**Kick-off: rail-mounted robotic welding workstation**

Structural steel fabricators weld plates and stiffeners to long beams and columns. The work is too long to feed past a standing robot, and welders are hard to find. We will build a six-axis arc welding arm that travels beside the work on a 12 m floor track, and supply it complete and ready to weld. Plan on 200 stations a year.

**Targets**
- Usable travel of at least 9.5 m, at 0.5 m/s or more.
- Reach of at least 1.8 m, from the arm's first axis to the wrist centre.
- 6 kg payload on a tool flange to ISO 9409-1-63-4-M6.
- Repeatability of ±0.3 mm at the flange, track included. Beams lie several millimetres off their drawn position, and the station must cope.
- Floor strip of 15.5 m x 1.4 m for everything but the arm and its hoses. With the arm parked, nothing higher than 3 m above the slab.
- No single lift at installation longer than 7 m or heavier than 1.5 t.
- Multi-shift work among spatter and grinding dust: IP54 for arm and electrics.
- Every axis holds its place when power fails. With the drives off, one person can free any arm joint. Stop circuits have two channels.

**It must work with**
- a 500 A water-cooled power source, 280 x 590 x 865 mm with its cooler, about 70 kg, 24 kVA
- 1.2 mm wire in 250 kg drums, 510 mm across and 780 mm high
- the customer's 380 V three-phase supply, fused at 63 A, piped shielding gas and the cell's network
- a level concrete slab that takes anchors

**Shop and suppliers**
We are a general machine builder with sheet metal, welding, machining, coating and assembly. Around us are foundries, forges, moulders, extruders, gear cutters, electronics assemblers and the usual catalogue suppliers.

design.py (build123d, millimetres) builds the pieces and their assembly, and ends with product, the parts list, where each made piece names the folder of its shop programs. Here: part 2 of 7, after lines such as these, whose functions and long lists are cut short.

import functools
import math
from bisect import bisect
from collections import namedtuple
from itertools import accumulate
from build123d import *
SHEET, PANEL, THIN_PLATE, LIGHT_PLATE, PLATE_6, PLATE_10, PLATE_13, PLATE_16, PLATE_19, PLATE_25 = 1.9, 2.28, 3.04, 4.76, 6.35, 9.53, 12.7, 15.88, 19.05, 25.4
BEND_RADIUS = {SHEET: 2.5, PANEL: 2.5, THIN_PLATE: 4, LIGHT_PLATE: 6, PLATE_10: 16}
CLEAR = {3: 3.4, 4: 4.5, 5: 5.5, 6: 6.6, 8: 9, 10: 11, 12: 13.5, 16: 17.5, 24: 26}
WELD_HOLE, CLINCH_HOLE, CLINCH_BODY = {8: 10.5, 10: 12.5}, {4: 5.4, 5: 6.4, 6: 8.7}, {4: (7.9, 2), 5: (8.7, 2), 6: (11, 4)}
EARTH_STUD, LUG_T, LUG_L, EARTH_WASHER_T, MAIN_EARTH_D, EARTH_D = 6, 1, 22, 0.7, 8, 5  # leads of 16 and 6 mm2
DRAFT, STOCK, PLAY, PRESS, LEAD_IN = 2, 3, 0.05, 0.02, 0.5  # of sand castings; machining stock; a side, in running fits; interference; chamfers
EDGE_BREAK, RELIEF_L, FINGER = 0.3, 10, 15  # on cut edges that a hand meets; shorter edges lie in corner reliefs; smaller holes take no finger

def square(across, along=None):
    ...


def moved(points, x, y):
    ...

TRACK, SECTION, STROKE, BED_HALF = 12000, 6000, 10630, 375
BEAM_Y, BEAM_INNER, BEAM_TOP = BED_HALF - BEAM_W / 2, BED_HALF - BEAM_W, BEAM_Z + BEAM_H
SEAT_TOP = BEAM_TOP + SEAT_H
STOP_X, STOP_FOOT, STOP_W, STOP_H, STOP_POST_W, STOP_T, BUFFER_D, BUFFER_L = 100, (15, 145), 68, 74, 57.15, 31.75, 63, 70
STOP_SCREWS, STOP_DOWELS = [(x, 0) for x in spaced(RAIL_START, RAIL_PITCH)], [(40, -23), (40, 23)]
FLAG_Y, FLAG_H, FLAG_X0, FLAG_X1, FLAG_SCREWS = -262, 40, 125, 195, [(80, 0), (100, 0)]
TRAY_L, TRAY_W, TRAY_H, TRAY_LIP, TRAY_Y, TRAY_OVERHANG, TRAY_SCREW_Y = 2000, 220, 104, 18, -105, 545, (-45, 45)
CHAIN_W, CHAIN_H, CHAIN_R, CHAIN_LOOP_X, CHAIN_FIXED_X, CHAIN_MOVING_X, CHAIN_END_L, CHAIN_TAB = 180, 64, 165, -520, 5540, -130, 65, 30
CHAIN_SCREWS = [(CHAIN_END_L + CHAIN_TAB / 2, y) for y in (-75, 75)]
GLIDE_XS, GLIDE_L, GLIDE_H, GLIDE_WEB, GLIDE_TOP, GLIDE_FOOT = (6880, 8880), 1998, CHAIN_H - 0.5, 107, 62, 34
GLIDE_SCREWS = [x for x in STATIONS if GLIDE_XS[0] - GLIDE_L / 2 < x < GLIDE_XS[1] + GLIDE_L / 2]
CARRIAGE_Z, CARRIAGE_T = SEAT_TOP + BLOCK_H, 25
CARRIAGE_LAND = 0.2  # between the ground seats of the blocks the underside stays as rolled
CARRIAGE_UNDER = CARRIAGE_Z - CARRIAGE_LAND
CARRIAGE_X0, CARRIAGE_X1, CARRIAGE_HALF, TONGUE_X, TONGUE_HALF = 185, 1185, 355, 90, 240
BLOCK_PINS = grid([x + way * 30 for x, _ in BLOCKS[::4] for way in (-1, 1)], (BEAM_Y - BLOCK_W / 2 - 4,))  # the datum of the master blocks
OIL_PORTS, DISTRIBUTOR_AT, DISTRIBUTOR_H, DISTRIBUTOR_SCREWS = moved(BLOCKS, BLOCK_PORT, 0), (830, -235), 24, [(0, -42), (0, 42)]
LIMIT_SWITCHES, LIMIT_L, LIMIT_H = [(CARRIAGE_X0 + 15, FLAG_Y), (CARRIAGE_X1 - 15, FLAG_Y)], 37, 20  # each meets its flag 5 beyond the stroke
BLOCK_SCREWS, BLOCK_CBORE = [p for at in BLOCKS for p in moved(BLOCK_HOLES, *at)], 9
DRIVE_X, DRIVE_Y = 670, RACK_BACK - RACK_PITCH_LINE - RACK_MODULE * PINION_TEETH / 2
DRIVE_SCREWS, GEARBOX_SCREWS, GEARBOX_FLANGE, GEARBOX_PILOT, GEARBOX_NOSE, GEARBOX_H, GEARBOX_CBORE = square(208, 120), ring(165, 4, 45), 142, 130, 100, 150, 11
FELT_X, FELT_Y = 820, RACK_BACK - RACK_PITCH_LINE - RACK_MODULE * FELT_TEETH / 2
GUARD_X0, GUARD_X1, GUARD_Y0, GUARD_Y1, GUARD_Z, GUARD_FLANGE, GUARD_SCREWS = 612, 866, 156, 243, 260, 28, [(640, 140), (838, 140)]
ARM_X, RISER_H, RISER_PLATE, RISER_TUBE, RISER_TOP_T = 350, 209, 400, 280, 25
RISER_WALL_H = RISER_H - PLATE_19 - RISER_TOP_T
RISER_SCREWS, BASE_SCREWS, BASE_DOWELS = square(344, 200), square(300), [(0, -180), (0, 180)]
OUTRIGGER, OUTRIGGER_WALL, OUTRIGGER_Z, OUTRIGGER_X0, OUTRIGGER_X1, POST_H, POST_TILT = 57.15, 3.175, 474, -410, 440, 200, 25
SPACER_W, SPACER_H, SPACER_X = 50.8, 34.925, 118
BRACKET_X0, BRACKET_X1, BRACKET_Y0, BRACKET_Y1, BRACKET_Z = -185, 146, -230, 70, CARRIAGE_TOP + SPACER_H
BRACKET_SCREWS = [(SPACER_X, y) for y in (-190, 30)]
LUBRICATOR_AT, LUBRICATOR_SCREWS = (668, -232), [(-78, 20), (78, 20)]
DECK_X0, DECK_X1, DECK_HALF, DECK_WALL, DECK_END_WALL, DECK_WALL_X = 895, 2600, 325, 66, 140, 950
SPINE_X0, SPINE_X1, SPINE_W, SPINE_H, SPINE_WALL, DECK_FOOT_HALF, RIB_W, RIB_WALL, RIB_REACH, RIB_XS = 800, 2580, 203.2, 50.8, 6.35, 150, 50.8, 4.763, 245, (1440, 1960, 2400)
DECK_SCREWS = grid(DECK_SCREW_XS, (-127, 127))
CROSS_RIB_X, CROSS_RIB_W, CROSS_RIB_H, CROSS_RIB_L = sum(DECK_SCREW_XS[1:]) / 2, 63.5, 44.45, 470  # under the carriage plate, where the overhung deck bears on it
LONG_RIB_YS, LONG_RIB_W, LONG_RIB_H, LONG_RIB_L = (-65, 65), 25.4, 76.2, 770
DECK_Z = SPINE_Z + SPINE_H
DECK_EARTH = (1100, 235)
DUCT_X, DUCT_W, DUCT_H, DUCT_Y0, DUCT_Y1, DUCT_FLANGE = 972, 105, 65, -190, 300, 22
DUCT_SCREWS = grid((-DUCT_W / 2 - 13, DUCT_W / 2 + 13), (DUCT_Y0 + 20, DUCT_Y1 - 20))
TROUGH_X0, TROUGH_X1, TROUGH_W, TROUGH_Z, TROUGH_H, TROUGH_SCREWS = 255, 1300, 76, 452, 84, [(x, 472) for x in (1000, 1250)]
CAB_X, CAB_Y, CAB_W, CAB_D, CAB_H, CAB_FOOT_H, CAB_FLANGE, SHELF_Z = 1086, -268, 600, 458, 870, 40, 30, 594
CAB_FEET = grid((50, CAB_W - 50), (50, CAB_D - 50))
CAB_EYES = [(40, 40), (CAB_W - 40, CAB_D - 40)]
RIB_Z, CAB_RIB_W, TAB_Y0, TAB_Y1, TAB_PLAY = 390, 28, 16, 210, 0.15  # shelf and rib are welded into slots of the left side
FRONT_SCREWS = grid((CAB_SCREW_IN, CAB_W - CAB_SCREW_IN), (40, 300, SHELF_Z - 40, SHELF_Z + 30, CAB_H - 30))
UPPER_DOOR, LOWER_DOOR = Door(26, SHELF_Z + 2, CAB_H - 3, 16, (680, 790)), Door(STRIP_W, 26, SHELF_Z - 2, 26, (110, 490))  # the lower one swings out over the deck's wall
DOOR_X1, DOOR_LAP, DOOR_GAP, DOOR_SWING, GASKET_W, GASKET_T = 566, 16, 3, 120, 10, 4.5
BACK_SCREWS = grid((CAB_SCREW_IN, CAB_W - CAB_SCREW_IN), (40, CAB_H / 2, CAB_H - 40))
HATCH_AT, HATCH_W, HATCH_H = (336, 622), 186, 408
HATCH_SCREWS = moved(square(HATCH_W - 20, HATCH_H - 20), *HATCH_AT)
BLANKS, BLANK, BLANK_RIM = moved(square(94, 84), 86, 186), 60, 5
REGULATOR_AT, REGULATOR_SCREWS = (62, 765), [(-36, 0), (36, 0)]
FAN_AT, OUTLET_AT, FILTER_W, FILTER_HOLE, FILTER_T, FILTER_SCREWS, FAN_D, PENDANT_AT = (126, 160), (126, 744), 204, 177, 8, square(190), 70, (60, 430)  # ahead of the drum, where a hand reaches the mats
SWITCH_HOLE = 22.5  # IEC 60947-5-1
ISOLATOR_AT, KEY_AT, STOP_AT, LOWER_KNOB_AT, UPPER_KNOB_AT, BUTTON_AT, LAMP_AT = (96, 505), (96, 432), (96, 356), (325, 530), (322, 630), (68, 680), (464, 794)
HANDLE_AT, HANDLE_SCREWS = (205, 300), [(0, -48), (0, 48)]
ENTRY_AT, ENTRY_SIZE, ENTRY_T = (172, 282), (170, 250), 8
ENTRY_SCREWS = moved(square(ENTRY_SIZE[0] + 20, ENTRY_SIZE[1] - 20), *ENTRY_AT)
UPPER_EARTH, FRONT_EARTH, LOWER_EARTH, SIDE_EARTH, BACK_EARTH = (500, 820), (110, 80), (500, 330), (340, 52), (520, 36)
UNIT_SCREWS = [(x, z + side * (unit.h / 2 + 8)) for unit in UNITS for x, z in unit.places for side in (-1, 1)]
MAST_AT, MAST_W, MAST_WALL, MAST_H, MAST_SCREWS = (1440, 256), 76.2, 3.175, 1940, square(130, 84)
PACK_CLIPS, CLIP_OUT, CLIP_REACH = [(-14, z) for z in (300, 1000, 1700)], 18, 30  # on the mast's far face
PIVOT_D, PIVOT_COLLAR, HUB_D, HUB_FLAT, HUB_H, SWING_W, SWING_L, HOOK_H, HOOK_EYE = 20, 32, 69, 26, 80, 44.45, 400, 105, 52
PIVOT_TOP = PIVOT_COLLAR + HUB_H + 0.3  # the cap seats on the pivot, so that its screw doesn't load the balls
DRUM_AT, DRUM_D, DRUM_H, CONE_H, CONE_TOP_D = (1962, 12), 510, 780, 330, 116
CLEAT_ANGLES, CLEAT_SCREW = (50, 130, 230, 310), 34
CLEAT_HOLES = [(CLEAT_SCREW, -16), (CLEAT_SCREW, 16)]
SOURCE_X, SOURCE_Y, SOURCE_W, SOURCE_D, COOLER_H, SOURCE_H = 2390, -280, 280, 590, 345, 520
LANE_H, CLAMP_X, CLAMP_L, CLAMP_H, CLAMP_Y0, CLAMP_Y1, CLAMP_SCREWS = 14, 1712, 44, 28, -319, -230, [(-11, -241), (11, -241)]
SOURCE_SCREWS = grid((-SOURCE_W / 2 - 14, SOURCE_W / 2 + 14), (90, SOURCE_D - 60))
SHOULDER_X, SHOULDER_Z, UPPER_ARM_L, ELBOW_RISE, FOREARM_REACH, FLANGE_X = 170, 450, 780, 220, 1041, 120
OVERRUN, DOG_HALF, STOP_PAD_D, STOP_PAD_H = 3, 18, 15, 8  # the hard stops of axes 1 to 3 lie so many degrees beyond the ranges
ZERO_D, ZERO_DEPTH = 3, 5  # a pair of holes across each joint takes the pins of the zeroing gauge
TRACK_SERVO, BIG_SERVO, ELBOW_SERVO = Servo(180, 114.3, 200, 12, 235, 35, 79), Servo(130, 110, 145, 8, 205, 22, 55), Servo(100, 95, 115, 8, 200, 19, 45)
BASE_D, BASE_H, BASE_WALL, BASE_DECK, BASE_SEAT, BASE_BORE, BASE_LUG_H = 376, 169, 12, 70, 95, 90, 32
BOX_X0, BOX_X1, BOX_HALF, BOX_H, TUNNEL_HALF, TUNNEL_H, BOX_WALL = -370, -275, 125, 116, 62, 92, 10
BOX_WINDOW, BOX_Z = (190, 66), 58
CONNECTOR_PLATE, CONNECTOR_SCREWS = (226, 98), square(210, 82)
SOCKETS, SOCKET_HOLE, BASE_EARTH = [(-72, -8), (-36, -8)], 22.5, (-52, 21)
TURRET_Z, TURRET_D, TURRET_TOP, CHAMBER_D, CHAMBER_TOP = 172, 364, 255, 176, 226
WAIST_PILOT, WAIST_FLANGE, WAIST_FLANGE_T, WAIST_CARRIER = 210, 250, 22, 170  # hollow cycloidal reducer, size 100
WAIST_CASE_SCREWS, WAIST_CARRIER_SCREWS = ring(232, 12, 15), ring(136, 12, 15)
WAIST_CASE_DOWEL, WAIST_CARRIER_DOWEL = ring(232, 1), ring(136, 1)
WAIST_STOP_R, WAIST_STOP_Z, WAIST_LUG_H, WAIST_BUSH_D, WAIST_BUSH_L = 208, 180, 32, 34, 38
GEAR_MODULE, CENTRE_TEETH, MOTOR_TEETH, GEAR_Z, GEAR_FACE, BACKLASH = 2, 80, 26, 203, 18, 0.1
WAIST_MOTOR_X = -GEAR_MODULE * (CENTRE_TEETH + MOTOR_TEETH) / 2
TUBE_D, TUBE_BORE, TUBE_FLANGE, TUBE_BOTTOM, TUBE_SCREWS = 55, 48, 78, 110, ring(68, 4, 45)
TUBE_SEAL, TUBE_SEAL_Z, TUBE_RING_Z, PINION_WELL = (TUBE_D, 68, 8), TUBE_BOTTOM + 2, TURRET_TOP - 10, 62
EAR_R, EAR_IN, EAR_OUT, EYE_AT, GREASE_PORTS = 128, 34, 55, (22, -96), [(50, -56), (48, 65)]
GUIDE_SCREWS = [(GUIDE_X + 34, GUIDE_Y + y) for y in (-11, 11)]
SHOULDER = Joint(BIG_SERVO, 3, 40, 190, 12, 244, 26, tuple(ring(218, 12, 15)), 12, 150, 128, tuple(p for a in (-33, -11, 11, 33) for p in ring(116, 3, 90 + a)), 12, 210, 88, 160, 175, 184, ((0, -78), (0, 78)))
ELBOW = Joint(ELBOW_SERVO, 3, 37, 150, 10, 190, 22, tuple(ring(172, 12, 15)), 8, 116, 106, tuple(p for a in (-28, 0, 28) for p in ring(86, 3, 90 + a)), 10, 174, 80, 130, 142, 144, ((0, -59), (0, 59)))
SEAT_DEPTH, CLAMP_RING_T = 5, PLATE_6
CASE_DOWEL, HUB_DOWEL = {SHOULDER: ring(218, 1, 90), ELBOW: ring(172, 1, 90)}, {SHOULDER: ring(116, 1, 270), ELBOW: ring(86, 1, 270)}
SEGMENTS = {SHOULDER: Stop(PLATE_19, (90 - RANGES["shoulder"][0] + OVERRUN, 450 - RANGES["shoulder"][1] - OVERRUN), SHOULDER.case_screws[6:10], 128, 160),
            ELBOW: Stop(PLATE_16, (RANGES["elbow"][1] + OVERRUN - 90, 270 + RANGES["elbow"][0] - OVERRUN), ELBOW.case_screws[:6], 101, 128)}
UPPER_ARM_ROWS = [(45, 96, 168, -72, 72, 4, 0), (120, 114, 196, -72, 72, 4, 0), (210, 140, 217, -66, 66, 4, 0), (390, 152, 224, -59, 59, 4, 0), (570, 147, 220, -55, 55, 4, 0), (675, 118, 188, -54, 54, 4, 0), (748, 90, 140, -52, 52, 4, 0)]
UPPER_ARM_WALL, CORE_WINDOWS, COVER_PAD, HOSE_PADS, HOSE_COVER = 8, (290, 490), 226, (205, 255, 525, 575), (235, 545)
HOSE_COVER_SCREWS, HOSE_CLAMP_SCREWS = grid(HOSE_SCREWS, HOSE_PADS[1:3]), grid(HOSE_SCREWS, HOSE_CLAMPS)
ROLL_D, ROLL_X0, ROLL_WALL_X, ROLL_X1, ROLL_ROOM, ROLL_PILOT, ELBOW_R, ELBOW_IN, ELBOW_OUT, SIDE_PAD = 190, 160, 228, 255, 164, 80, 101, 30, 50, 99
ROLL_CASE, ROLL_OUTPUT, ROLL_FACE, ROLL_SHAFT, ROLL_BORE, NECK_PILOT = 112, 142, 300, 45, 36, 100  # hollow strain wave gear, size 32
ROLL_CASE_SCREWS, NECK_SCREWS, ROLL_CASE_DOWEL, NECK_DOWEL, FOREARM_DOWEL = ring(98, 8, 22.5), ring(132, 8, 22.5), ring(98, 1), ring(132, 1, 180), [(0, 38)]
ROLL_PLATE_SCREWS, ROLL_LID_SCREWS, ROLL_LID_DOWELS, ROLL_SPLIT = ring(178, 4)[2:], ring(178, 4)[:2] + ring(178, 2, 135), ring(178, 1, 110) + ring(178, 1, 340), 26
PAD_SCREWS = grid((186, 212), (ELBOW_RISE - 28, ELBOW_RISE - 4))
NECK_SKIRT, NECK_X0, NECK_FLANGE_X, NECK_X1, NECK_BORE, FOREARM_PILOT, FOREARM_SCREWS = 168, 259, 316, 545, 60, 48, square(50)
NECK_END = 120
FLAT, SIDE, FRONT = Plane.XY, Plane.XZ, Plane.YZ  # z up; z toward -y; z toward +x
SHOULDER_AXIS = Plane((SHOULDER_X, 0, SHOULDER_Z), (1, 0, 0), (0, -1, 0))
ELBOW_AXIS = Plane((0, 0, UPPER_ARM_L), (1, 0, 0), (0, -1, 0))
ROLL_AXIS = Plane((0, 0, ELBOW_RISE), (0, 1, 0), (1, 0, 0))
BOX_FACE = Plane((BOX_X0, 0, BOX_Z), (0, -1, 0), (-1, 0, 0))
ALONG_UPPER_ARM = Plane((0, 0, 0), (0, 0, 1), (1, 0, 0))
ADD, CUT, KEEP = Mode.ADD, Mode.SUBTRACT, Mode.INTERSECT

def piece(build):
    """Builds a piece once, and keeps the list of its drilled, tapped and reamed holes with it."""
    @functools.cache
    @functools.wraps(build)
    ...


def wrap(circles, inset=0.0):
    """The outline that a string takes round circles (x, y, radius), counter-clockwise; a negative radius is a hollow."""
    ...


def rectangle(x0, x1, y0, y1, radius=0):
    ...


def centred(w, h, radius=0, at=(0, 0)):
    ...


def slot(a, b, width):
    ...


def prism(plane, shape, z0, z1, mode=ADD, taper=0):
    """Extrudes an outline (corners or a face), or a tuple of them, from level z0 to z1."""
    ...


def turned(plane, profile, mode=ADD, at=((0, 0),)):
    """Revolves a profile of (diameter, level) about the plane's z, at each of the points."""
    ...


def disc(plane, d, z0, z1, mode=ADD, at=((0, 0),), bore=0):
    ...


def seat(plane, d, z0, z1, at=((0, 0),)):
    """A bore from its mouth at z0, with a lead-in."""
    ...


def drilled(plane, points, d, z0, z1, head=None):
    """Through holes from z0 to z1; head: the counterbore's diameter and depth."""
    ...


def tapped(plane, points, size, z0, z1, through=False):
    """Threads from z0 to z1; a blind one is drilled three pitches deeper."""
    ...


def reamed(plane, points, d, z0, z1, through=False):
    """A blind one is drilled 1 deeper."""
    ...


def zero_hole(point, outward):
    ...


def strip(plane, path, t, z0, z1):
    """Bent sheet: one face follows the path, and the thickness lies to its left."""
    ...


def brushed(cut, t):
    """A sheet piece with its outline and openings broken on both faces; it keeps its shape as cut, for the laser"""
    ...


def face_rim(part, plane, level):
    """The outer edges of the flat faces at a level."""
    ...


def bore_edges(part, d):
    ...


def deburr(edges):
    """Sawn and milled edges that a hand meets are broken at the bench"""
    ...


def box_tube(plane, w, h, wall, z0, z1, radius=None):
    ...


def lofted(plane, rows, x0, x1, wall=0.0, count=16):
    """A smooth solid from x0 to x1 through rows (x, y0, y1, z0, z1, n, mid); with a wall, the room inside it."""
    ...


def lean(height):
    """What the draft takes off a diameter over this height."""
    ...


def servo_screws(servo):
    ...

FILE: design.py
@piece
def make_glide_bar():
    """Carries the chain's upper run beyond its fixed end; from the tray's middle, and drilled to suit either side"""
    with BuildPart() as part:
        strip(FRONT, [(GLIDE_FOOT, 0), (GLIDE_WEB, 0), (GLIDE_WEB, GLIDE_H), (GLIDE_TOP, GLIDE_H)], PANEL, -GLIDE_L / 2, GLIDE_L / 2)
        disc(FLAT, 8, 0, PANEL, CUT, [(way * (x - GLIDE_XS[0]), TRAY_SCREW_Y[1]) for x in GLIDE_SCREWS[:2] for way in (1, -1)])
    return brushed(part.part, PANEL)


@piece
def make_stop_foot():
    with BuildPart() as part:
        prism(FLAT, rectangle(*STOP_FOOT, -STOP_W / 2, STOP_W / 2, 4), 0, PLATE_16)
        drilled(FLAT, STOP_SCREWS, CLEAR[8] + 0.5, PLATE_16, 0)
        reamed(FLAT, STOP_DOWELS, 10, PLATE_16, 0, through=True)
    return part.part


@piece
def make_stop_post():
    """Stands on z = 0, its front at x = 0."""
    with BuildPart() as part:
        prism(FRONT, rectangle(-STOP_POST_W / 2, STOP_POST_W / 2, 0, STOP_H), 0, -STOP_T)
        tapped(FRONT, [(0, CARRIAGE_Z + CARRIAGE_T / 2 - SEAT_TOP - PLATE_16)], 10, 0, -STOP_T, through=True)
    return part.part


@piece
def make_limit_flag():
    """Works a limit switch beyond the stroke; the edge of the near one is also the track's zero"""
    with BuildPart() as part:
        strip(SIDE, [(FLAG_SCREWS[0][0] - 12, 0), (FLAG_X0, 0), (FLAG_X0, FLAG_H - THIN_PLATE), (FLAG_X1, FLAG_H - THIN_PLATE)], THIN_PLATE, -12, 12)
        disc(FLAT, CLEAR[6], 0, THIN_PLATE, CUT, FLAG_SCREWS)
    return part.part


# ================================================================ carriage; x and y are the track's
@piece
def make_carriage_plate():
    """Welded to its ribs, stress-relieved and straightened; its top and the seats of the blocks are then ground."""
    half = [(TONGUE_X, TONGUE_HALF, 15), (CARRIAGE_X0, TONGUE_HALF, 15), (CARRIAGE_X0, CARRIAGE_HALF, 6), (CARRIAGE_X1, CARRIAGE_HALF, 6)]
    under = -CARRIAGE_LAND
    with BuildPart() as blank:
        prism(FLAT, half + [(x, -y, r) for x, y, r in half[::-1]], under, CARRIAGE_T)
        disc(FLAT, GEARBOX_NOSE + 16, under, CARRIAGE_T, CUT, [(DRIVE_X, DRIVE_Y - 2)])
        drilled(FLAT, BLOCK_SCREWS, CLEAR[8], CARRIAGE_T, under, head=(15, BLOCK_CBORE))
        tapped(FLAT, moved(RISER_SCREWS, ARM_X, 0), 16, CARRIAGE_T, under, through=True)
        tapped(FLAT, DECK_SCREWS, 12, CARRIAGE_T, under, through=True)
        tapped(FLAT, moved(DRIVE_SCREWS, DRIVE_X, DRIVE_Y) + BRACKET_SCREWS + [(FELT_X, FELT_Y)], 10, CARRIAGE_T, under, through=True)
        tapped(FLAT, moved(LUBRICATOR_SCREWS, *LUBRICATOR_AT), 8, CARRIAGE_T, under, through=True)
        tapped(FLAT, GUARD_SCREWS, 6, under, under + 14)
        tapped(FLAT, OIL_PORTS + moved(DISTRIBUTOR_SCREWS, *DISTRIBUTOR_AT), 6, CARRIAGE_T, under, through=True)
        drilled(FLAT, LIMIT_SWITCHES, 12.5, CARRIAGE_T, under)
    plate = brushed(blank.part, CARRIAGE_T - under)
    with BuildPart() as part:
        add(plate)
        prism(FLAT, tuple(rectangle(0, CARRIAGE_X1, way * BEAM_INNER, way * BED_HALF) for way in (-1, 1)), under, 0, CUT)
        reamed(FLAT, BLOCK_PINS, 8, 0, 13)
    part.part.as_cut = plate.as_cut
    return part.part


@piece
def make_carriage_cross_rib():
    """Leads the deck's weight out to the far blocks, and clears the tray and the rack; it hangs from z = 0"""
    with BuildPart() as part:
        prism(FLAT, centred(CROSS_RIB_W, CROSS_RIB_L), -CROSS_RIB_H, 0)
    return part.part


@piece
def make_carriage_rib():
    """Leads the deck's moment from the cross rib back under the riser, and clears the chain; it hangs from z = 0"""
    with BuildPart() as part:
        prism(FLAT, rectangle(-LONG_RIB_L, 0, -LONG_RIB_W / 2, LONG_RIB_W / 2), -LONG_RIB_H, 0)
    return part.part


@piece
def make_pinion_guard():
    """Closes round both pinions to within 5 of the rack, and catches their oil"""
    bend, top = BEND_RADIUS[SHEET] + SHEET, CARRIAGE_UNDER - SHEET
    with BuildPart() as part:
        strip(FRONT, [(GUARD_Y0 - GUARD_FLANGE, top), (GUARD_Y0, top), (GUARD_Y0, GUARD_Z), (GUARD_Y1, GUARD_Z)], SHEET, GUARD_X0 + bend + 2, GUARD_X1 - bend - 2)
        strip(SIDE, [(GUARD_X0, top), (GUARD_X0, GUARD_Z), (GUARD_X1, GUARD_Z), (GUARD_X1, top)], SHEET, -GUARD_Y1, -GUARD_Y0 - bend - 2)
        disc(FLAT, CLEAR[6], top, CARRIAGE_UNDER, CUT, GUARD_SCREWS)
    return part.part


@piece
def make_drive_plate():
    """The play in its screw holes sets the pinion's mesh"""
    with BuildPart() as part:
        prism(FLAT, centred(234, 170, 10), 0, PLATE_19)
        drilled(FLAT, DRIVE_SCREWS, 12, 0, PLATE_19)
        seat(FLAT, GEARBOX_PILOT, PLATE_19, 0)
        drilled(FLAT, GEARBOX_SCREWS, CLEAR[10], 0, PLATE_19, head=(18, GEARBOX_CBORE))
    return part.part


@piece
def make_riser_foot():
    with BuildPart() as part:
        prism(FLAT, centred(RISER_PLATE, RISER_PLATE, 20), 0, PLATE_19)
        disc(FLAT, 160, 0, PLATE_19, CUT)
        disc(FLAT, CLEAR[16] + 0.5, 0, PLATE_19, CUT, RISER_SCREWS)
    return brushed(part.part, PLATE_19)


@piece
def make_riser_wall():
    """Half of the riser's box; the notches in its legs let the cables through."""
    half = RISER_TUBE / 2
    with BuildPart() as part:
        strip(FLAT, [(-half, 0), (-half, -half), (half, -half), (half, 0)], PLATE_10, 0, RISER_WALL_H)
        prism(SIDE, slot((-28, 112), (28, 112), 60), half, half - PLATE_10, CUT)
        for way in (1, -1):
            prism(FRONT, centred(110, 64, 20, (0, 56)), way * half, way * (half - PLATE_10), CUT)
    return part.part


@piece
def make_riser_top():
    with BuildPart() as part:
        prism(FLAT, centred(RISER_PLATE, RISER_PLATE, 28), 0, RISER_TOP_T)
        disc(FLAT, 160, 0, RISER_TOP_T, CUT)
        drilled(FLAT, RISER_SCREWS, 20, RISER_TOP_T, 0)  # for the driver
        tapped(FLAT, BASE_SCREWS, 16, RISER_TOP_T, 0, through=True)
        reamed(FLAT, [(y, -x) for x, y in BASE_DOWELS], 8, RISER_TOP_T, 0, through=True)
    return brushed(part.part, RISER_TOP_T)


@piece
def make_outrigger():
    with BuildPart() as part:
        box_tube(FRONT, OUTRIGGER, OUTRIGGER, OUTRIGGER_WALL, OUTRIGGER_X0, OUTRIGGER_X1)
    return part.part


POST_TOP = Plane((0, 0, POST_H), (math.cos(math.radians(POST_TILT)), 0, math.sin(math.radians(POST_TILT))), (-math.sin(math.radians(POST_TILT)), 0, math.cos(math.radians(POST_TILT))))


@piece
def make_post():
    with BuildPart() as part:
        box_tube(FLAT, OUTRIGGER, OUTRIGGER, OUTRIGGER_WALL, 0, POST_H + OUTRIGGER)
        split(bisect_by=POST_TOP, keep=Keep.BOTTOM)
    return part.part


@piece
def make_post_plate():
    """Takes a torch cleaner."""
    with BuildPart() as part:
        prism(FLAT, centred(82, 186, 5), 0, PLATE_6)
        disc(FLAT, CLEAR[8], 0, PLATE_6, CUT, square(52, 156))
    return part.part


@piece
def make_post_gusset():
    with BuildPart() as part:
        prism(SIDE, [(0, 0), (100, 0), (100, 8), (8, 100), (0, 100)], -PLATE_6 / 2, PLATE_6 / 2)
    return part.part


@piece
def make_chain_spacer():
    with BuildPart() as part:
        prism(FLAT, rectangle(SPACER_X - SPACER_W / 2, SPACER_X + SPACER_W / 2, BRACKET_Y0 + 10, BRACKET_Y1 - 10), 0, SPACER_H)
        drilled(FLAT, BRACKET_SCREWS, CLEAR[10], SPACER_H, 0)
    return part.part


CHAIN_MOVING_SCREWS = moved(CHAIN_SCREWS, CHAIN_MOVING_X, TRAY_Y)


@piece
def make_chain_bracket():
    cheek_x, cheek_h = 30, 62
    with BuildPart() as part:
        prism(FLAT, rectangle(BRACKET_X0, cheek_x + 10, BRACKET_Y0 + 16, BRACKET_Y1 - 16, 6), 0, LIGHT_PLATE)
        strip(FRONT, [(BRACKET_Y0, cheek_h), (BRACKET_Y0, 0), (BRACKET_Y1, 0), (BRACKET_Y1, cheek_h)], LIGHT_PLATE, cheek_x, BRACKET_X1)
        prism(SIDE, [(cheek_x, 28), (BRACKET_X1 - 15, cheek_h), (cheek_x, cheek_h)], -BRACKET_Y1, -BRACKET_Y0, CUT)
        disc(FLAT, CLEAR[10], 0, LIGHT_PLATE, CUT, BRACKET_SCREWS)
        disc(FLAT, CLINCH_HOLE[5], 0, LIGHT_PLATE, CUT, CHAIN_MOVING_SCREWS)
    return brushed(part.part, LIGHT_PLATE)


@piece
def make_deck_foot():
    with BuildPart() as part:
        prism(FLAT, rectangle(SPINE_X0 - 10, CARRIAGE_X1, -DECK_FOOT_HALF, DECK_FOOT_HALF, 10), 0, PLATE_13)
        disc(FLAT, CLEAR[12] + 0.5, 0, PLATE_13, CUT, DECK_SCREWS)
    return brushed(part.part, PLATE_13)


@piece
def make_deck_spine():
    with BuildPart() as part:
        box_tube(FRONT, SPINE_W, SPINE_H, SPINE_WALL, SPINE_X0, SPINE_X1)
    return part.part


@piece
def make_deck_rib():
    with BuildPart() as part:
        box_tube(SIDE, RIB_W, RIB_W, RIB_WALL, SPINE_W / 2, RIB_REACH)
    return part.part


CLEATS = [Pos(*DRUM_AT) * Rot(0, 0, angle) * Pos(DRUM_D / 2 + 0.5, 0) for angle in CLEAT_ANGLES]
CLEAT_SCREWS = [tuple((place * Pos(*p)).position)[:2] for place in CLEATS for p in CLEAT_HOLES]
DECK_M8, DECK_M6 = moved(CAB_FEET, CAB_X, CAB_Y) + moved(SOURCE_SCREWS, SOURCE_X, SOURCE_Y), CLEAT_SCREWS + moved(DUCT_SCREWS, DUCT_X, 0) + moved(CLAMP_SCREWS, CLAMP_X, 0)


@piece
def make_deck():
    t, bend, rise_x = LIGHT_PLATE, BEND_RADIUS[LIGHT_PLATE] + LIGHT_PLATE, DECK_X1 - 340
    with BuildPart() as part:
        prism(FLAT, rectangle(DECK_X0, DECK_WALL_X + 10, 14 - DECK_HALF, DECK_HALF - 14), 0, t)
        strip(FRONT, [(-DECK_HALF, DECK_WALL), (-DECK_HALF, 0), (DECK_HALF, 0), (DECK_HALF, DECK_WALL)], t, DECK_WALL_X, DECK_X1 - bend - 3)
        strip(SIDE, [(DECK_X1 - 40, 0), (DECK_X1, 0), (DECK_X1, DECK_END_WALL)], t, 14 - DECK_HALF, DECK_HALF - 14)
        louvres = [slot((rise_x + 70 + 62 * k, 66), (rise_x + 160 + 62 * k, 112), 12) for k in range(3)] + [slot((rise_x + 100, 36), (rise_x + 280, 36), 12)]
        for way in (1, -1):
            prism(SIDE, [(rise_x, DECK_WALL - 10), (DECK_X1 - bend - 3, DECK_WALL - 10), (DECK_X1 - bend - 3, DECK_END_WALL), (rise_x + 160, DECK_END_WALL), (rise_x, DECK_WALL)], way * DECK_HALF, way * (DECK_HALF - t))
            prism(SIDE, tuple(louvres), way * DECK_HALF, way * (DECK_HALF - t), CUT)
        disc(FLAT, 30, 0, t, CUT, [p for p in DECK_SCREWS if p[0] > DECK_X0])  # for the driver
        disc(FLAT, WELD_HOLE[8], 0, t, CUT, DECK_M8 + moved(MAST_SCREWS, *MAST_AT))
        disc(FLAT, CLINCH_HOLE[6], 0, t, CUT, DECK_M6)
        disc(FLAT, EARTH_STUD, 0, t, CUT, [DECK_EARTH])
        disc(SIDE, CLINCH_HOLE[6], -DECK_HALF, t - DECK_HALF, CUT, [(x, z - DECK_Z) for x, z in TROUGH_SCREWS])
    return brushed(part.part, t)


@piece
def make_mast_pad():
    """Welded under the deck on each side of a rib; takes two of the mast's screws; from their middle"""
    with BuildPart() as part:
        prism(FLAT, centred(70, 116, 8), 0, PLATE_10)
        tapped(FLAT, [(0, y) for _, y in MAST_SCREWS[:2]], 8, PLATE_10, 0, through=True)
    return part.part


@piece
def make_cable_duct():
    half = DUCT_W / 2
    with BuildPart() as part:
        strip(SIDE, [(half + DUCT_FLANGE, SHEET), (half, SHEET), (half, DUCT_H), (-half, DUCT_H), (-half, SHEET), (-half - DUCT_FLANGE, SHEET)], SHEET, -DUCT_Y1, -DUCT_Y0)
        disc(FLAT, CLEAR[6], 0, SHEET, CUT, DUCT_SCREWS)
        for way, y0, y1 in ((1, -70, 170), (-1, -70, 70)):  # where the cables cross
            prism(FRONT, rectangle(y0, y1, -10, DUCT_H - 20), way * (half - 5), way * (half + DUCT_FLANGE), CUT)
    return brushed(part.part, SHEET)


@piece
def make_cable_trough():
    """Its inner wall lies on y = 0."""
    bend = BEND_RADIUS[PANEL] + PANEL
    with BuildPart() as part:
        strip(FRONT, [(0, TROUGH_H), (0, 0), (TROUGH_W, 0), (TROUGH_W, TROUGH_H)], PANEL, TROUGH_X0 + bend + 2, TROUGH_X1)
        strip(SIDE, [(TROUGH_X0, TROUGH_H - 14), (TROUGH_X0, 0), (TROUGH_X0 + 30, 0)], PANEL, -bend - 2, bend + 2 - TROUGH_W)
        disc(SIDE, CLEAR[6], 0, -PANEL, CUT, [(x, z - TROUGH_Z) for x, z in TROUGH_SCREWS])
        disc(SIDE, 16, -TROUGH_W, PANEL - TROUGH_W, CUT, [(x, z - TROUGH_Z) for x, z in TROUGH_SCREWS])
    return brushed(part.part, PANEL)


@piece
def make_drum_cleat():
    with BuildPart() as part:
        strip(SIDE, [(0, 60), (0, 0), (CLEAT_SCREW + 14, 0)], LIGHT_PLATE, -30, 30)
        disc(FLAT, CLEAR[6] + 0.4, 0, LIGHT_PLATE, CUT, CLEAT_HOLES)
    return part.part


# ================================================================ cabinet, from its lower left front corner
def flange_screws(way):
    """The screws in a side's front flange, and those in its back flange."""
    return [[(x, z) for x, z in points if (x < CAB_W / 2) == (way > 0)] for points in (FRONT_SCREWS, BACK_SCREWS)]


def cabinet_side(way):
    """way: 1 the left side, whose flanges point toward +x; -1 the right one."""
    front, back = (moved(points, -CAB_W * (way < 0), 0) for points in flange_screws(way))
    with BuildPart() as part:
        strip(FLAT, [(way * CAB_FLANGE, CAB_D), (0, CAB_D), (0, 0), (way * CAB_FLANGE, 0)][::way], PANEL, PLATE_6, CAB_H - PLATE_6)
        disc(SIDE, CLINCH_HOLE[5], 0, -PANEL, CUT, front)
        disc(SIDE, CLINCH_HOLE[5], -CAB_D, PANEL - CAB_D, CUT, back)
        if way > 0:
            prism(FRONT, centred(HATCH_W - 40, HATCH_H - 40, 8, HATCH_AT), 0, PANEL, CUT)
            prism(FRONT, tuple(rectangle(TAB_Y0 - TAB_PLAY, TAB_Y1 + TAB_PLAY, z - PANEL - TAB_PLAY, z + TAB_PLAY) for z in (SHELF_Z, RIB_Z)), 0, PANEL, CUT)
            disc(FRONT, CLINCH_HOLE[5], 0, PANEL, CUT, HATCH_SCREWS + moved(REGULATOR_SCREWS, *REGULATOR_AT))
            disc(FRONT, 20, 0, PANEL, CUT, [REGULATOR_AT])  # for the gas hoses
            prism(FRONT, tuple(centred(BLANK - 2 * BLANK_RIM, BLANK - 2 * BLANK_RIM, BLANK_RIM, place) for place in BLANKS), 0, PANEL, CUT)
        else:
            prism(FRONT, tuple(centred(FILTER_HOLE, FILTER_HOLE, 12, place) for place in (FAN_AT, OUTLET_AT)), 0, -PANEL, CUT)
            disc(FRONT, CLINCH_HOLE[4], 0, -PANEL, CUT, moved(FILTER_SCREWS, *FAN_AT) + moved(FILTER_SCREWS, *OUTLET_AT))
            disc(FRONT, SOCKET_HOLE, 0, -PANEL, CUT, [PENDANT_AT])
            disc(FRONT, EARTH_STUD, 0, -PANEL, CUT, [SIDE_EARTH])
    return brushed(part.part, PANEL)


@piece
def make_cabinet_left_side():
    return cabinet_side(1)


@piece
def make_cabinet_right_side():
    return cabinet_side(-1)


@piece
def make_cabinet_floor():
    with BuildPart() as part:
        prism(FLAT, rectangle(0, CAB_W, 0, CAB_D, 4), 0, PLATE_6)
        disc(FLAT, CLEAR[8] + 1, 0, PLATE_6, CUT, CAB_FEET)
        prism(FLAT, centred(*ENTRY_SIZE, 20, ENTRY_AT), 0, PLATE_6, CUT)  # cable entry
        tapped(FLAT, ENTRY_SCREWS, 5, PLATE_6, 0, through=True)
    return brushed(part.part, PLATE_6)


@piece
def make_cabinet_roof():
    with BuildPart() as part:
        prism(FLAT, rectangle(0, CAB_W, 0, CAB_D, 4), 0, PLATE_6)
        disc(FLAT, WELD_HOLE[10], 0, PLATE_6, CUT, CAB_EYES)
    return brushed(part.part, PLATE_6)


@piece
def make_cabinet_shelf():
    """Its openings pass the wiring and the cooling air"""
    with BuildPart() as part:
        strip(FRONT, [(CAB_D - 70, -24), (CAB_D - 70, 0), (8, 0), (8, -24)], PANEL, PANEL, CAB_W - PANEL)
        prism(FLAT, rectangle(0, PANEL + 1, TAB_Y0, TAB_Y1), 0, -PANEL)
        prism(FLAT, (rectangle(30, 230, 60, 250, 15), rectangle(270, CAB_W - 30, 60, 250, 15)), 0, -PANEL, CUT)
    return brushed(part.part, PANEL)


@piece
def make_cabinet_rib():
    """Stiffens the left side behind the switches."""
    with BuildPart() as part:
        prism(FLAT, [(PANEL, TAB_Y0 - 8), (CAB_RIB_W, TAB_Y0 - 8, 3), (CAB_RIB_W, TAB_Y1 + 8, 12), (PANEL, TAB_Y1 + 8)], 0, -PANEL)
        prism(FLAT, rectangle(0, PANEL + 1, TAB_Y0, TAB_Y1), 0, -PANEL)
    return part.part


@piece
def make_cabinet_back():
    with BuildPart() as part:
        prism(SIDE, rectangle(0, CAB_W, 0, CAB_H, 4), 0, -LIGHT_PLATE)
        disc(SIDE, CLEAR[5] + 0.5, 0, -LIGHT_PLATE, CUT, BACK_SCREWS)
        disc(SIDE, EARTH_STUD, 0, -LIGHT_PLATE, CUT, [BACK_EARTH])
        tapped(SIDE, UNIT_SCREWS, 4, 0, -LIGHT_PLATE, through=True)
    return brushed(part.part, LIGHT_PLATE)


def doorway(door, margin=0):
    return rectangle(door.x0 + DOOR_LAP - margin, DOOR_X1 - DOOR_LAP + margin, door.z0 + DOOR_LAP - margin, door.z1 - door.lap + margin, 4 + margin)


@piece
def make_cabinet_front():
    """Carries the switches and both doors, whose locks grip the bar between the doorways; like the back and the hatch, it is set in sealant."""
    with BuildPart() as part:
        prism(SIDE, rectangle(0, CAB_W, 0, CAB_H, 4), 0, THIN_PLATE)
        prism(SIDE, (doorway(UPPER_DOOR), doorway(LOWER_DOOR)), 0, THIN_PLATE, CUT)
        disc(SIDE, CLEAR[5] + 0.5, 0, THIN_PLATE, CUT, FRONT_SCREWS)
        disc(SIDE, SWITCH_HOLE, 0, THIN_PLATE, CUT, [ISOLATOR_AT, KEY_AT, STOP_AT])
        disc(SIDE, EARTH_STUD, 0, THIN_PLATE, CUT, [FRONT_EARTH])
    return brushed(part.part, THIN_PLATE)


@piece
def make_upper_door():
    with BuildPart() as part:
        prism(SIDE, rectangle(UPPER_DOOR.x0, DOOR_X1, UPPER_DOOR.z0, UPPER_DOOR.z1, 4), 0, THIN_PLATE)
        disc(SIDE, SWITCH_HOLE, 0, THIN_PLATE, CUT, [UPPER_KNOB_AT, BUTTON_AT, LAMP_AT])
        disc(SIDE, EARTH_STUD, 0, THIN_PLATE, CUT, [UPPER_EARTH])
    return brushed(part.part, THIN_PLATE)

@piece
def make_lower_door():
    with BuildPart() as part:
        prism(SIDE, rectangle(LOWER_DOOR.x0, DOOR_X1, LOWER_DOOR.z0, LOWER_DOOR.z1, 4), 0, THIN_PLATE)
        disc(SIDE, CLEAR[5] + 0.5, 0, THIN_PLATE, CUT, moved(HANDLE_SCREWS, *HANDLE_AT))
        disc(SIDE, SWITCH_HOLE, 0, THIN_PLATE, CUT, [LOWER_KNOB_AT])
        disc(SIDE, EARTH_STUD, 0, THIN_PLATE, CUT, [LOWER_EARTH])
    return brushed(part.part, THIN_PLATE)


@piece
def make_cabinet_hatch():
    with BuildPart() as part:
        prism(FRONT, centred(HATCH_W, HATCH_H, 4, HATCH_AT), 0, -THIN_PLATE)
        disc(FRONT, CLEAR[5] + 0.5, 0, -THIN_PLATE, CUT, HATCH_SCREWS)
    return brushed(part.part, THIN_PLATE)


@piece
def make_cabinet_foot():
    with BuildPart() as part:
        turned(FLAT, [(CLEAR[8], 0), (49, 0), (50, 0.5), (50, CAB_FOOT_H - 0.5), (49, CAB_FOOT_H), (CLEAR[8], CAB_FOOT_H)])
    return part.part


# ================================================================ mast
@piece
def make_mast_foot():
    with BuildPart() as part:
        prism(FLAT, centred(160, 112, 10), 0, PLATE_10)
        disc(FLAT, CLEAR[8] + 0.5, 0, PLATE_10, CUT, MAST_SCREWS)
        disc(FLAT, 20, 0, PLATE_10, CUT)
    return part.part


@piece
def make_mast():
    with BuildPart() as part:
        box_tube(FLAT, MAST_W, MAST_W, MAST_WALL, 0, MAST_H)
        tapped(FRONT, PACK_CLIPS, 6, MAST_W / 2, MAST_W / 2 - MAST_WALL, through=True)
    return part.part


@piece
def make_mast_cap():
    with BuildPart() as part:
        prism(FLAT, centred(MAST_W, MAST_W, 2 * MAST_WALL), 0, PLATE_10)
        disc(FLAT, PIVOT_D + 0.5, 0, PLATE_10, CUT)
    return part.part


HUB_BEARING, HUB_BORE = (PIVOT_D, 42, 12), 37  # 6004


@piece
def make_mast_pivot():
    with BuildPart() as part:
        turned(FLAT, [(0, -PLATE_10), (PIVOT_D - 1, -PLATE_10), (PIVOT_D, 0.5 - PLATE_10), (PIVOT_D, 0), (26, 0), (26, PIVOT_COLLAR), (PIVOT_D, PIVOT_COLLAR), (PIVOT_D, PIVOT_TOP - 0.5), (PIVOT_D - 1, PIVOT_TOP), (0, PIVOT_TOP)])
        tapped(FLAT, [(0, 0)], 8, PIVOT_TOP, PIVOT_TOP - 19)
    return part.part


@piece
def make_swing_hub():
    _, outer, width = HUB_BEARING
    with BuildPart() as part:
        turned(FLAT, [(HUB_BORE, 0), (HUB_D - 1, 0), (HUB_D, 0.5), (HUB_D, HUB_H - 0.5), (HUB_D - 1, HUB_H), (HUB_BORE, HUB_H)])
        seat(FLAT, outer - PRESS, 0, width)
        seat(FLAT, outer - PRESS, HUB_H, HUB_H - width)
        prism(SIDE, rectangle(-HUB_D, HUB_D, 0, HUB_H), HUB_FLAT, HUB_D, CUT)
    return part.part


@piece
def make_pivot_cap():
    """Keeps the upper bearing on the pivot, and dust off it."""
    with BuildPart() as part:
        turned(FLAT, [(CLEAR[8], 0), (26, 0), (26, 8), (76, 8), (76, 13), (74, 14), (CLEAR[8], 14)])
    return part.part


@piece
def make_swing_arm():
    with BuildPart() as part:
        box_tube(SIDE, SWING_W, SWING_W, MAST_WALL, HUB_FLAT, SWING_L)
    return part.part


@piece
def make_conduit_hook():
    """The wire conduit and the dress pack slide through its eye."""
    with BuildPart() as part:
        prism(FRONT, [(-36, 0), (36, 0), (36, HOOK_H, 35), (-36, HOOK_H, 35)], -PLATE_6 / 2, PLATE_6 / 2)
        disc(FRONT, HOOK_EYE, -PLATE_6 / 2, PLATE_6 / 2, CUT, [(0, HOOK_H - 36)])
    return part.part


# ================================================================ the arm's castings: skin, the room inside, and the machined piece
@functools.cache
def base_skin():
    with BuildPart() as part:
        for x, y in BASE_SCREWS:  # a foot with a bowl round its bolt
            with BuildPart():
                inner = (x * 0.62, y * 0.62)
                prism(FLAT, wrap([(x, y, 46), (*inner, 84)]), 0, 92, taper=10)
                turned(FLAT, [(0, BASE_LUG_H), (50, BASE_LUG_H), (150, 93), (0, 93)], CUT, [(x, y)])
                prism(FLAT, slot((x, y), (x * 1.5, y * 1.5), 48), BASE_LUG_H, 93, CUT, taper=-20)
        turned(FLAT, [(0, 0), (BASE_D, 0), (BASE_D - lean(BASE_H), BASE_H), (0, BASE_H)])
        prism(FLAT, rectangle(BOX_X1 - 20, -150, -TUNNEL_HALF, TUNNEL_HALF), 0, TUNNEL_H, taper=DRAFT)
        prism(FLAT, rectangle(-WAIST_STOP_R - 18, -170, -13, 13, 5), TUNNEL_H - 5, BASE_H - 4, taper=DRAFT)  # the stop of axis 1
        with BuildPart() as box:
            prism(FLAT, rectangle(BOX_X0 - 20, BOX_X1, -BOX_HALF, BOX_HALF, 16), 0, BOX_H, taper=DRAFT)
            fillet(box.edges().group_by(Axis.Z)[-1], 8)
            prism(BOX_FACE, centred(300, 300), 0, 50, CUT)
        well = BASE_D - 2 * BASE_WALL - lean(BASE_H)
        turned(FLAT, [(0, BASE_SEAT), (WAIST_CARRIER + 10, BASE_SEAT), (WAIST_CARRIER + 20, BASE_SEAT - 5), (well - lean(BASE_H - BASE_SEAT), BASE_SEAT - 5, 8), (well, BASE_H), (0, BASE_H)], CUT)
    return part.part


@functools.cache
def base_room():
    """Under the deck, through the tunnel, and into the connector box"""
    with BuildPart() as part:
        room = BASE_D - 2 * BASE_WALL - 10
        turned(FLAT, [(0, 0), (room, 0), (room - lean(BASE_DECK), BASE_DECK + 4, 8), (WAIST_CARRIER + 4, BASE_DECK + 4), (WAIST_CARRIER - 4, BASE_DECK), (0, BASE_DECK)])
        prism(FRONT, rectangle(BOX_WALL - TUNNEL_HALF + 3, TUNNEL_HALF - BOX_WALL - 3, BOX_WALL + 2, BASE_DECK - 2, 8), BOX_X1 - 20, -140)
        prism(FRONT, rectangle(BOX_WALL - BOX_HALF + 4, BOX_HALF - BOX_WALL - 4, BOX_WALL + 2, BOX_H - BOX_WALL, 8), BOX_X0 + 16, BOX_X1 - BOX_WALL - 4)
        prism(BOX_FACE, centred(*BOX_WINDOW, 12), -20, 0)
    return part.part


@piece
def make_base():
    with BuildPart() as part:
        add(base_skin())
        add(base_room(), mode=CUT)
        seat(FLAT, BASE_BORE, BASE_SEAT, BASE_DECK)
        drilled(FLAT, WAIST_CARRIER_SCREWS, CLEAR[10], BASE_SEAT, BASE_DECK)
        drilled(FLAT, BASE_SCREWS, CLEAR[16], 0, BASE_LUG_H)
        reamed(FLAT, BASE_DOWELS, 8, 0, 14)
        reamed(FLAT, WAIST_CARRIER_DOWEL, 8, BASE_SEAT, BASE_SEAT - 11)
        zero_hole((0, (lean(BASE_H - 12) - BASE_D) / 2, BASE_H - 10), (0, -1, 0))
        tapped(BOX_FACE, CONNECTOR_SCREWS, 5, 0, -9)
        deburr(face_rim(part, BOX_FACE, 0) + face_rim(part, FLAT, 0).filter_by_position(Axis.X, BOX_X0, -RISER_PLATE / 2))
        deburr(face_rim(part, FLAT, BASE_LUG_H).filter_by(GeomType.CIRCLE).group_by(Edge.length)[0])
    return part.part


def ear_outline(inset=0.0):
    return wrap([(75, TURRET_Z + 34, 28), (150, TURRET_Z + 34, 28), (SHOULDER_X, SHOULDER_Z, EAR_R)], inset)


def joint_pad(plane, joint, start):
    """The round pad that a cycloidal reducer is screwed to."""
    turned(plane, [(0, start - 2), (joint.flange + 4, start - 2), (joint.flange + 2, joint.face), (0, joint.face)])


def joint_pocket(plane, joint, rim):
    """The motor's pocket behind that pad."""
    turned(plane, [(0, joint.motor_face), (joint.pocket - 7, joint.motor_face), (joint.pocket - 7, 0), (joint.pocket - 1, -4), (joint.pocket + lean(rim), -rim), (0, -rim)], CUT)


def joint_seat(plane, joint):
    floor = joint.face - joint.pilot_l - 0.5
    seat(plane, joint.pilot, joint.face, floor)
    seat(plane, joint.servo.pilot, joint.motor_face, floor)
    tapped(plane, joint.case_screws, joint.case_screw, joint.face, joint.face - joint.case_screw - 11)
    tapped(plane, servo_screws(joint.servo), joint.servo.screw, joint.motor_face, joint.motor_face + 15)  # blind, since grease stands behind them
    tapped(plane, joint.ports, 8, floor, joint.motor_face, through=True)  # for filling and draining
    reamed(plane, CASE_DOWEL[joint], 8, joint.face, joint.face - 11)


@functools.cache
def turret_skin():
    with BuildPart() as part:
        turned(FLAT, [(0, TURRET_Z), (TURRET_D, TURRET_Z), (TURRET_D, TURRET_Z + 14, 10), (TURRET_D - 110, TURRET_TOP - 22, 40), (150, TURRET_TOP - 14), (0, TURRET_TOP - 14)])
        plateau = rectangle(WAIST_MOTOR_X - 68, 60, TURRET_Z + 10, TURRET_TOP + 6, 10)
        with BuildPart():  # carries the motor of axis 1, the harness tube, the hose guide and the lifting eye
            prism(SIDE, plateau, 0, 118, taper=DRAFT)
            prism(SIDE, plateau, 0, -78, taper=DRAFT)
            turned(FLAT, [(0, TURRET_Z), (TURRET_D - 2, TURRET_Z), (TURRET_D - 2, TURRET_TOP), (0, TURRET_TOP)], KEEP)
        with BuildPart() as ear:
            prism(SIDE, ear_outline(), 0, EAR_IN, taper=DRAFT)
            prism(SIDE, ear_outline(), 0, -EAR_OUT, taper=DRAFT)
            fillet(ear.faces().sort_by(Axis.Y)[-1].edges(), 14)
            recess = [(80, 264, 12), (170, 264, 12), (198, 322, 10), (SHOULDER_X, SHOULDER_Z, -108), (76, 366, 10)]
            prism(SIDE, wrap(recess), -EAR_OUT, -2, CUT, taper=DRAFT)
        with BuildPart():  # a buttress from the ear down to the dome
            prism(FRONT, [(-25, TURRET_Z + 10), (-128, TURRET_Z + 10), (-128, TURRET_Z + 26), (-25, SHOULDER_Z - 132)], 80, 108)
            prism(SIDE, rectangle(82, 106, TURRET_Z - 10, SHOULDER_Z), 0, 130, KEEP, DRAFT)
        for way in (1, -1):  # carries the stop pin of axis 1
            prism(SIDE, rectangle(150, WAIST_STOP_R + 26, WAIST_STOP_Z - 2, WAIST_STOP_Z + WAIST_LUG_H, 4), 0, way * 24, taper=DRAFT)
        joint_pad(SHOULDER_AXIS, SHOULDER, EAR_IN)
        joint_pocket(SHOULDER_AXIS, SHOULDER, EAR_OUT)
    return part.part


@functools.cache
def turret_room():
    """The gear chamber, and the hollow under the dome"""
    with BuildPart() as part:
        turned(FLAT, [(WAIST_FLANGE + 8, TURRET_Z), (TURRET_D - 24, TURRET_Z), (TURRET_D - 24, TURRET_Z + 10, 5), (WAIST_FLANGE + 12, TURRET_Z + 40, 5)])
        turned(FLAT, [(0, GEAR_Z - 13), (PINION_WELL + 16, GEAR_Z - 13, 5), (PINION_WELL + 20, TURRET_TOP), (0, TURRET_TOP)], CUT, [(WAIST_MOTOR_X, 0)])  # keeps the pinion's well closed
        turned(FLAT, [(0, TURRET_Z), (CHAMBER_D + 4, TURRET_Z), (CHAMBER_D, CHAMBER_TOP, 5), (0, CHAMBER_TOP)])
    return part.part


@piece
def make_turret():
    with BuildPart() as part:
        add(turret_skin())
        add(turret_room(), mode=CUT)
        seat(FLAT, WAIST_PILOT, TURRET_Z, TURRET_Z + 13)
        tapped(FLAT, WAIST_CASE_SCREWS, 10, TURRET_Z, TURRET_Z + 16)
        seat(FLAT, TUBE_D, TURRET_TOP, CHAMBER_TOP - 1)
        seat(FLAT, BIG_SERVO.pilot, TURRET_TOP, TURRET_TOP - 7, [(WAIST_MOTOR_X, 0)])
        disc(FLAT, PINION_WELL, TURRET_TOP, GEAR_Z - 5, CUT, [(WAIST_MOTOR_X, 0)])
        tapped(FLAT, moved(servo_screws(BIG_SERVO), WAIST_MOTOR_X, 0), 8, TURRET_TOP, TURRET_TOP - 16)
        tapped(FLAT, TUBE_SCREWS, 4, TURRET_TOP, TURRET_TOP - 10)
        tapped(FLAT, GUIDE_SCREWS, 6, TURRET_TOP, TURRET_TOP - 12)
        tapped(FLAT, [EYE_AT], 12, TURRET_TOP, TURRET_TOP - 24)
        tapped(FLAT, GREASE_PORTS, 8, TURRET_TOP, CHAMBER_TOP - 1, through=True)
        joint_seat(SHOULDER_AXIS, SHOULDER)
        reamed(FLAT, WAIST_CASE_DOWEL, 8, TURRET_Z, TURRET_Z + 11)
        disc(FLAT, WAIST_BUSH_D + 2, TURRET_Z, WAIST_STOP_Z, CUT, [(WAIST_STOP_R, 0)])
        tapped(FLAT, [(WAIST_STOP_R, 0)], 20, WAIST_STOP_Z, WAIST_STOP_Z + WAIST_LUG_H, through=True)
        zero_hole((0, -TURRET_D / 2, TURRET_Z + 6), (0, -1, 0))
        zero_hole((SHOULDER_X + EAR_R, -10, SHOULDER_Z), (1, 0, 0))
        plateau = face_rim(part, FLAT, TURRET_TOP).filter_by_position(Axis.X, -TURRET_D / 2, 0).filter_by(GeomType.HYPERBOLA, reverse=True)
        deburr(plateau + face_rim(part, FLAT, TURRET_Z) + face_rim(part, SHOULDER_AXIS, SHOULDER.face))
    return part.part


HUBS = ((SIDE, SHOULDER), (ELBOW_AXIS, ELBOW))


@functools.cache
def upper_arm_skin():
    with BuildPart() as part:
        add(lofted(ALONG_UPPER_ARM, UPPER_ARM_ROWS, UPPER_ARM_ROWS[0][0], UPPER_ARM_ROWS[-1][0]))
        for plane, joint in HUBS:
            turned(plane, [(0, joint.hub_in - STOCK), (joint.hub_d, joint.hub_in), (joint.hub_d, joint.hub_out - 16, 20), (joint.hub_d - 22, joint.hub_out), (0, joint.hub_out + STOCK)])
        for joint, hub_z, along in ((SHOULDER, 0, 1), (ELBOW, UPPER_ARM_L, -1)):  # the dogs that meet the stops
            stop, tip, rim, root = SEGMENTS[joint], joint.face + joint.flange_t + 3, joint.hub_in + 2, joint.hub_d / 2 - 5
            dog = [(tip, stop.dog_in, 4), (tip, stop.dog_out, 4), (joint.hub_floor + 10, stop.dog_out + 14, 4), (joint.hub_floor + 10, root, 4), (rim, root, 4), (rim, stop.dog_in, 4)]
            for way in (1, -1):
                prism(FRONT, [(-level, hub_z + along * r, corner) for level, r, corner in dog], 0, way * DOG_HALF, taper=DRAFT)
        for z in HOSE_PADS:  # ribs that the hose's cover and clamps stand on
            for way in (1, -1):
                prism(FRONT, rectangle(-COVER_PAD - STOCK, -190, z - 13, z + 13, 10), 0, way * 46, taper=DRAFT)
    return part.part


@functools.cache
def upper_arm_room():
    with BuildPart() as part:
        add(lofted(ALONG_UPPER_ARM, UPPER_ARM_ROWS, 118, UPPER_ARM_L - 98, UPPER_ARM_WALL, 13))
        disc(SIDE, 40, 190, COVER_PAD + 30, at=[(0, z) for z in CORE_WINDOWS])
    return part.part


@piece
def make_upper_arm():
    with BuildPart() as part:
        add(upper_arm_skin())
        add(upper_arm_room(), mode=CUT)
        prism(SIDE, rectangle(-60, 60, HOSE_PADS[0] - 20, HOSE_PADS[-1] + 20), COVER_PAD, COVER_PAD + 10, CUT)
        for plane, joint in HUBS:
            disc(plane, joint.pilot + 4, joint.hub_in - STOCK - 1, joint.output_face - SEAT_DEPTH, CUT)
            seat(plane, joint.output, joint.output_face - SEAT_DEPTH, joint.output_face)
            disc(plane, joint.output + 2, joint.hub_floor, COVER_PAD, CUT)
            drilled(plane, joint.hub_screws, CLEAR[joint.hub_screw], joint.hub_floor, joint.output_face)
            reamed(plane, HUB_DOWEL[joint], 10, joint.output_face, joint.output_face + 13)
        tapped(SIDE, HOSE_COVER_SCREWS + HOSE_CLAMP_SCREWS, 5, COVER_PAD, COVER_PAD - 12)
        for point, outward in (((SHOULDER.hub_d / 2, -SHOULDER.output_face - 10, 0), (1, 0, 0)), ((-ELBOW.hub_d / 2, -ELBOW.output_face - 6, UPPER_ARM_L), (-1, 0, 0))):
            zero_hole(point, outward)
            turned(Plane(point, z_dir=outward), [(0, 1), (ZERO_D + 2 * (EDGE_BREAK + 1), 1), (ZERO_D - 2, -EDGE_BREAK - 1), (0, -EDGE_BREAK - 1)], CUT)  # its mouth is deburred
        deburr(face_rim(part, SIDE, COVER_PAD).filter_by(GeomType.LINE) + [edge for _, joint in HUBS for edge in bore_edges(part, joint.output + 2).group_by(Axis.Y)[0]])
        recesses = part.faces().filter_by(GeomType.CYLINDER).filter_by(lambda face: any(math.isclose(face.radius or 0, joint.output / 2 + 1) for _, joint in HUBS))
        skin = part.faces().filter_by(GeomType.BSPLINE).filter_by(lambda face: face.area > 1000).edges()
        deburr(edge for edge in recesses.edges() if edge in skin)
    return part.part


@functools.cache
def elbow_skin():
    web = [(0, 0, ELBOW_R), (132, 2, 42), (224, 128, 24), (224, 190, 24), (188, 190, 24), (150, 130, -14)]
    with BuildPart() as part:
        prism(SIDE, wrap(web), 0, ELBOW_IN, taper=DRAFT)
        prism(SIDE, wrap(web), 0, -ELBOW_OUT, taper=DRAFT)
        fillet(part.faces().sort_by(Axis.Y)[-1].edges(), 6)
        prism(SIDE, wrap([(100, -36, 10), (132, 2, 28), (202, 94, 12), (60, 82, 8), (0, 0, -88)]), -ELBOW_OUT, -2, CUT, taper=DRAFT)
        prism(SIDE, wrap([(112, -26, 8), (132, 2, 28), (202, 94, 12), (82, 84, 8), (0, 0, -104)]), ELBOW_IN, 12, CUT, taper=DRAFT)
        turned(ROLL_AXIS, [(0, ROLL_X0), (ROLL_D, ROLL_X0), (ROLL_D, ROLL_X1 - 14, 10), (ROLL_D - 18, ROLL_X1), (0, ROLL_X1)])
        for way in (1, -1):  # pads for the junction box and the wire feeder
            prism(SIDE, rectangle(ROLL_X0 + 5, ROLL_WALL_X - 4, ELBOW_RISE - 38, ELBOW_RISE + 8, 8), way * 70, way * SIDE_PAD, taper=DRAFT)
        turned(FLAT, [(0, ELBOW_RISE + 80), (66, ELBOW_RISE + 80), (60, ELBOW_RISE + 104, 4), (0, ELBOW_RISE + 107)], at=[(ROLL_X0 + 38, 0)])
        joint_pad(SIDE, ELBOW, ELBOW_IN)
        joint_pocket(SIDE, ELBOW, ELBOW_OUT)
    return part.part


@functools.cache
def elbow_room():
    """The belt chamber of axis 4"""
    with BuildPart() as part:
        turned(ROLL_AXIS, [(0, ROLL_X0), (ROLL_ROOM, ROLL_X0), (ROLL_ROOM, ROLL_WALL_X + 3, 5), (128, ROLL_WALL_X + 3), (122, ROLL_WALL_X), (0, ROLL_WALL_X)])
    return part.part


@piece
def make_elbow_housing():
    with BuildPart() as part:
        add(elbow_skin())
        add(elbow_room(), mode=CUT)
        joint_seat(SIDE, ELBOW)
        seat(ROLL_AXIS, ROLL_PILOT, ROLL_X1, ROLL_WALL_X)
        drilled(ROLL_AXIS, ROLL_CASE_SCREWS, CLEAR[6], ROLL_X1, ROLL_WALL_X)
        reamed(ROLL_AXIS, ROLL_CASE_DOWEL, 5, ROLL_X1, ROLL_X1 - 7)
        tapped(ROLL_AXIS, ROLL_PLATE_SCREWS, 6, ROLL_X0, ROLL_X0 + 13)
        tapped(ROLL_AXIS, ROLL_LID_SCREWS, 5, ROLL_X0, ROLL_X0 + 12)
        reamed(ROLL_AXIS, ROLL_LID_DOWELS, 5, ROLL_X0, ROLL_X0 + 7)
        zero_hole((-ELBOW_R, -10, 0), (-1, 0, 0))
        zero_hole((ROLL_WALL_X + 7, ROLL_D / 2, ELBOW_RISE), (0, 1, 0))
        for way in (1, -1):
            tapped(SIDE, PAD_SCREWS, 5, way * SIDE_PAD, way * (SIDE_PAD - 10))
        deburr(face_rim(part, ROLL_AXIS, ROLL_X0) + face_rim(part, SIDE, ELBOW.face) + face_rim(part, SIDE, SIDE_PAD) + face_rim(part, SIDE, -SIDE_PAD))
    return part.part


@functools.cache
def neck_skin():
    """From the elbow's origin, on axis 4."""
    with BuildPart() as part:
        turned(FRONT, [(0, NECK_X0), (NECK_SKIRT, NECK_X0), (NECK_SKIRT, NECK_FLANGE_X - 6), (NECK_SKIRT - 12, NECK_FLANGE_X + 1), (112, NECK_FLANGE_X + 2), (110, NECK_FLANGE_X + 45, 60), (88, NECK_X1 - 90, 200), (NECK_END, NECK_X1 - 18, 20), (NECK_END, NECK_X1), (0, NECK_X1)])
        rib = [(NECK_FLANGE_X - 4, -76), (NECK_FLANGE_X + 22, -74, 20), (NECK_X1 - 110, -42), (NECK_X1 - 110, 42), (NECK_FLANGE_X + 22, 74, 20), (NECK_FLANGE_X - 4, 76)]
        for way in (1, -1):
            prism(FLAT, rib, 0, way * 9, taper=DRAFT)
        with BuildPart():
            prism(SIDE, rib, -12, 12)
            prism(FRONT, [(11, 0), (8, 80), (-8, 80), (-11, 0), (-8, -80), (8, -80)], NECK_X0, NECK_X1, KEEP)
    return part.part


@functools.cache
def neck_room():
    with BuildPart() as part:
        turned(FRONT, [(0, NECK_X0), (ROLL_OUTPUT + 8, NECK_X0), (ROLL_OUTPUT + 8, ROLL_FACE), (88, ROLL_FACE), (88, NECK_FLANGE_X + 40, 40), (NECK_BORE + 8, NECK_X1 - 90, 40), (NECK_BORE + 8, NECK_X1 - 44, 5), (40, NECK_X1 - 30, 5), (40, NECK_X1), (0, NECK_X1)])
    return part.part
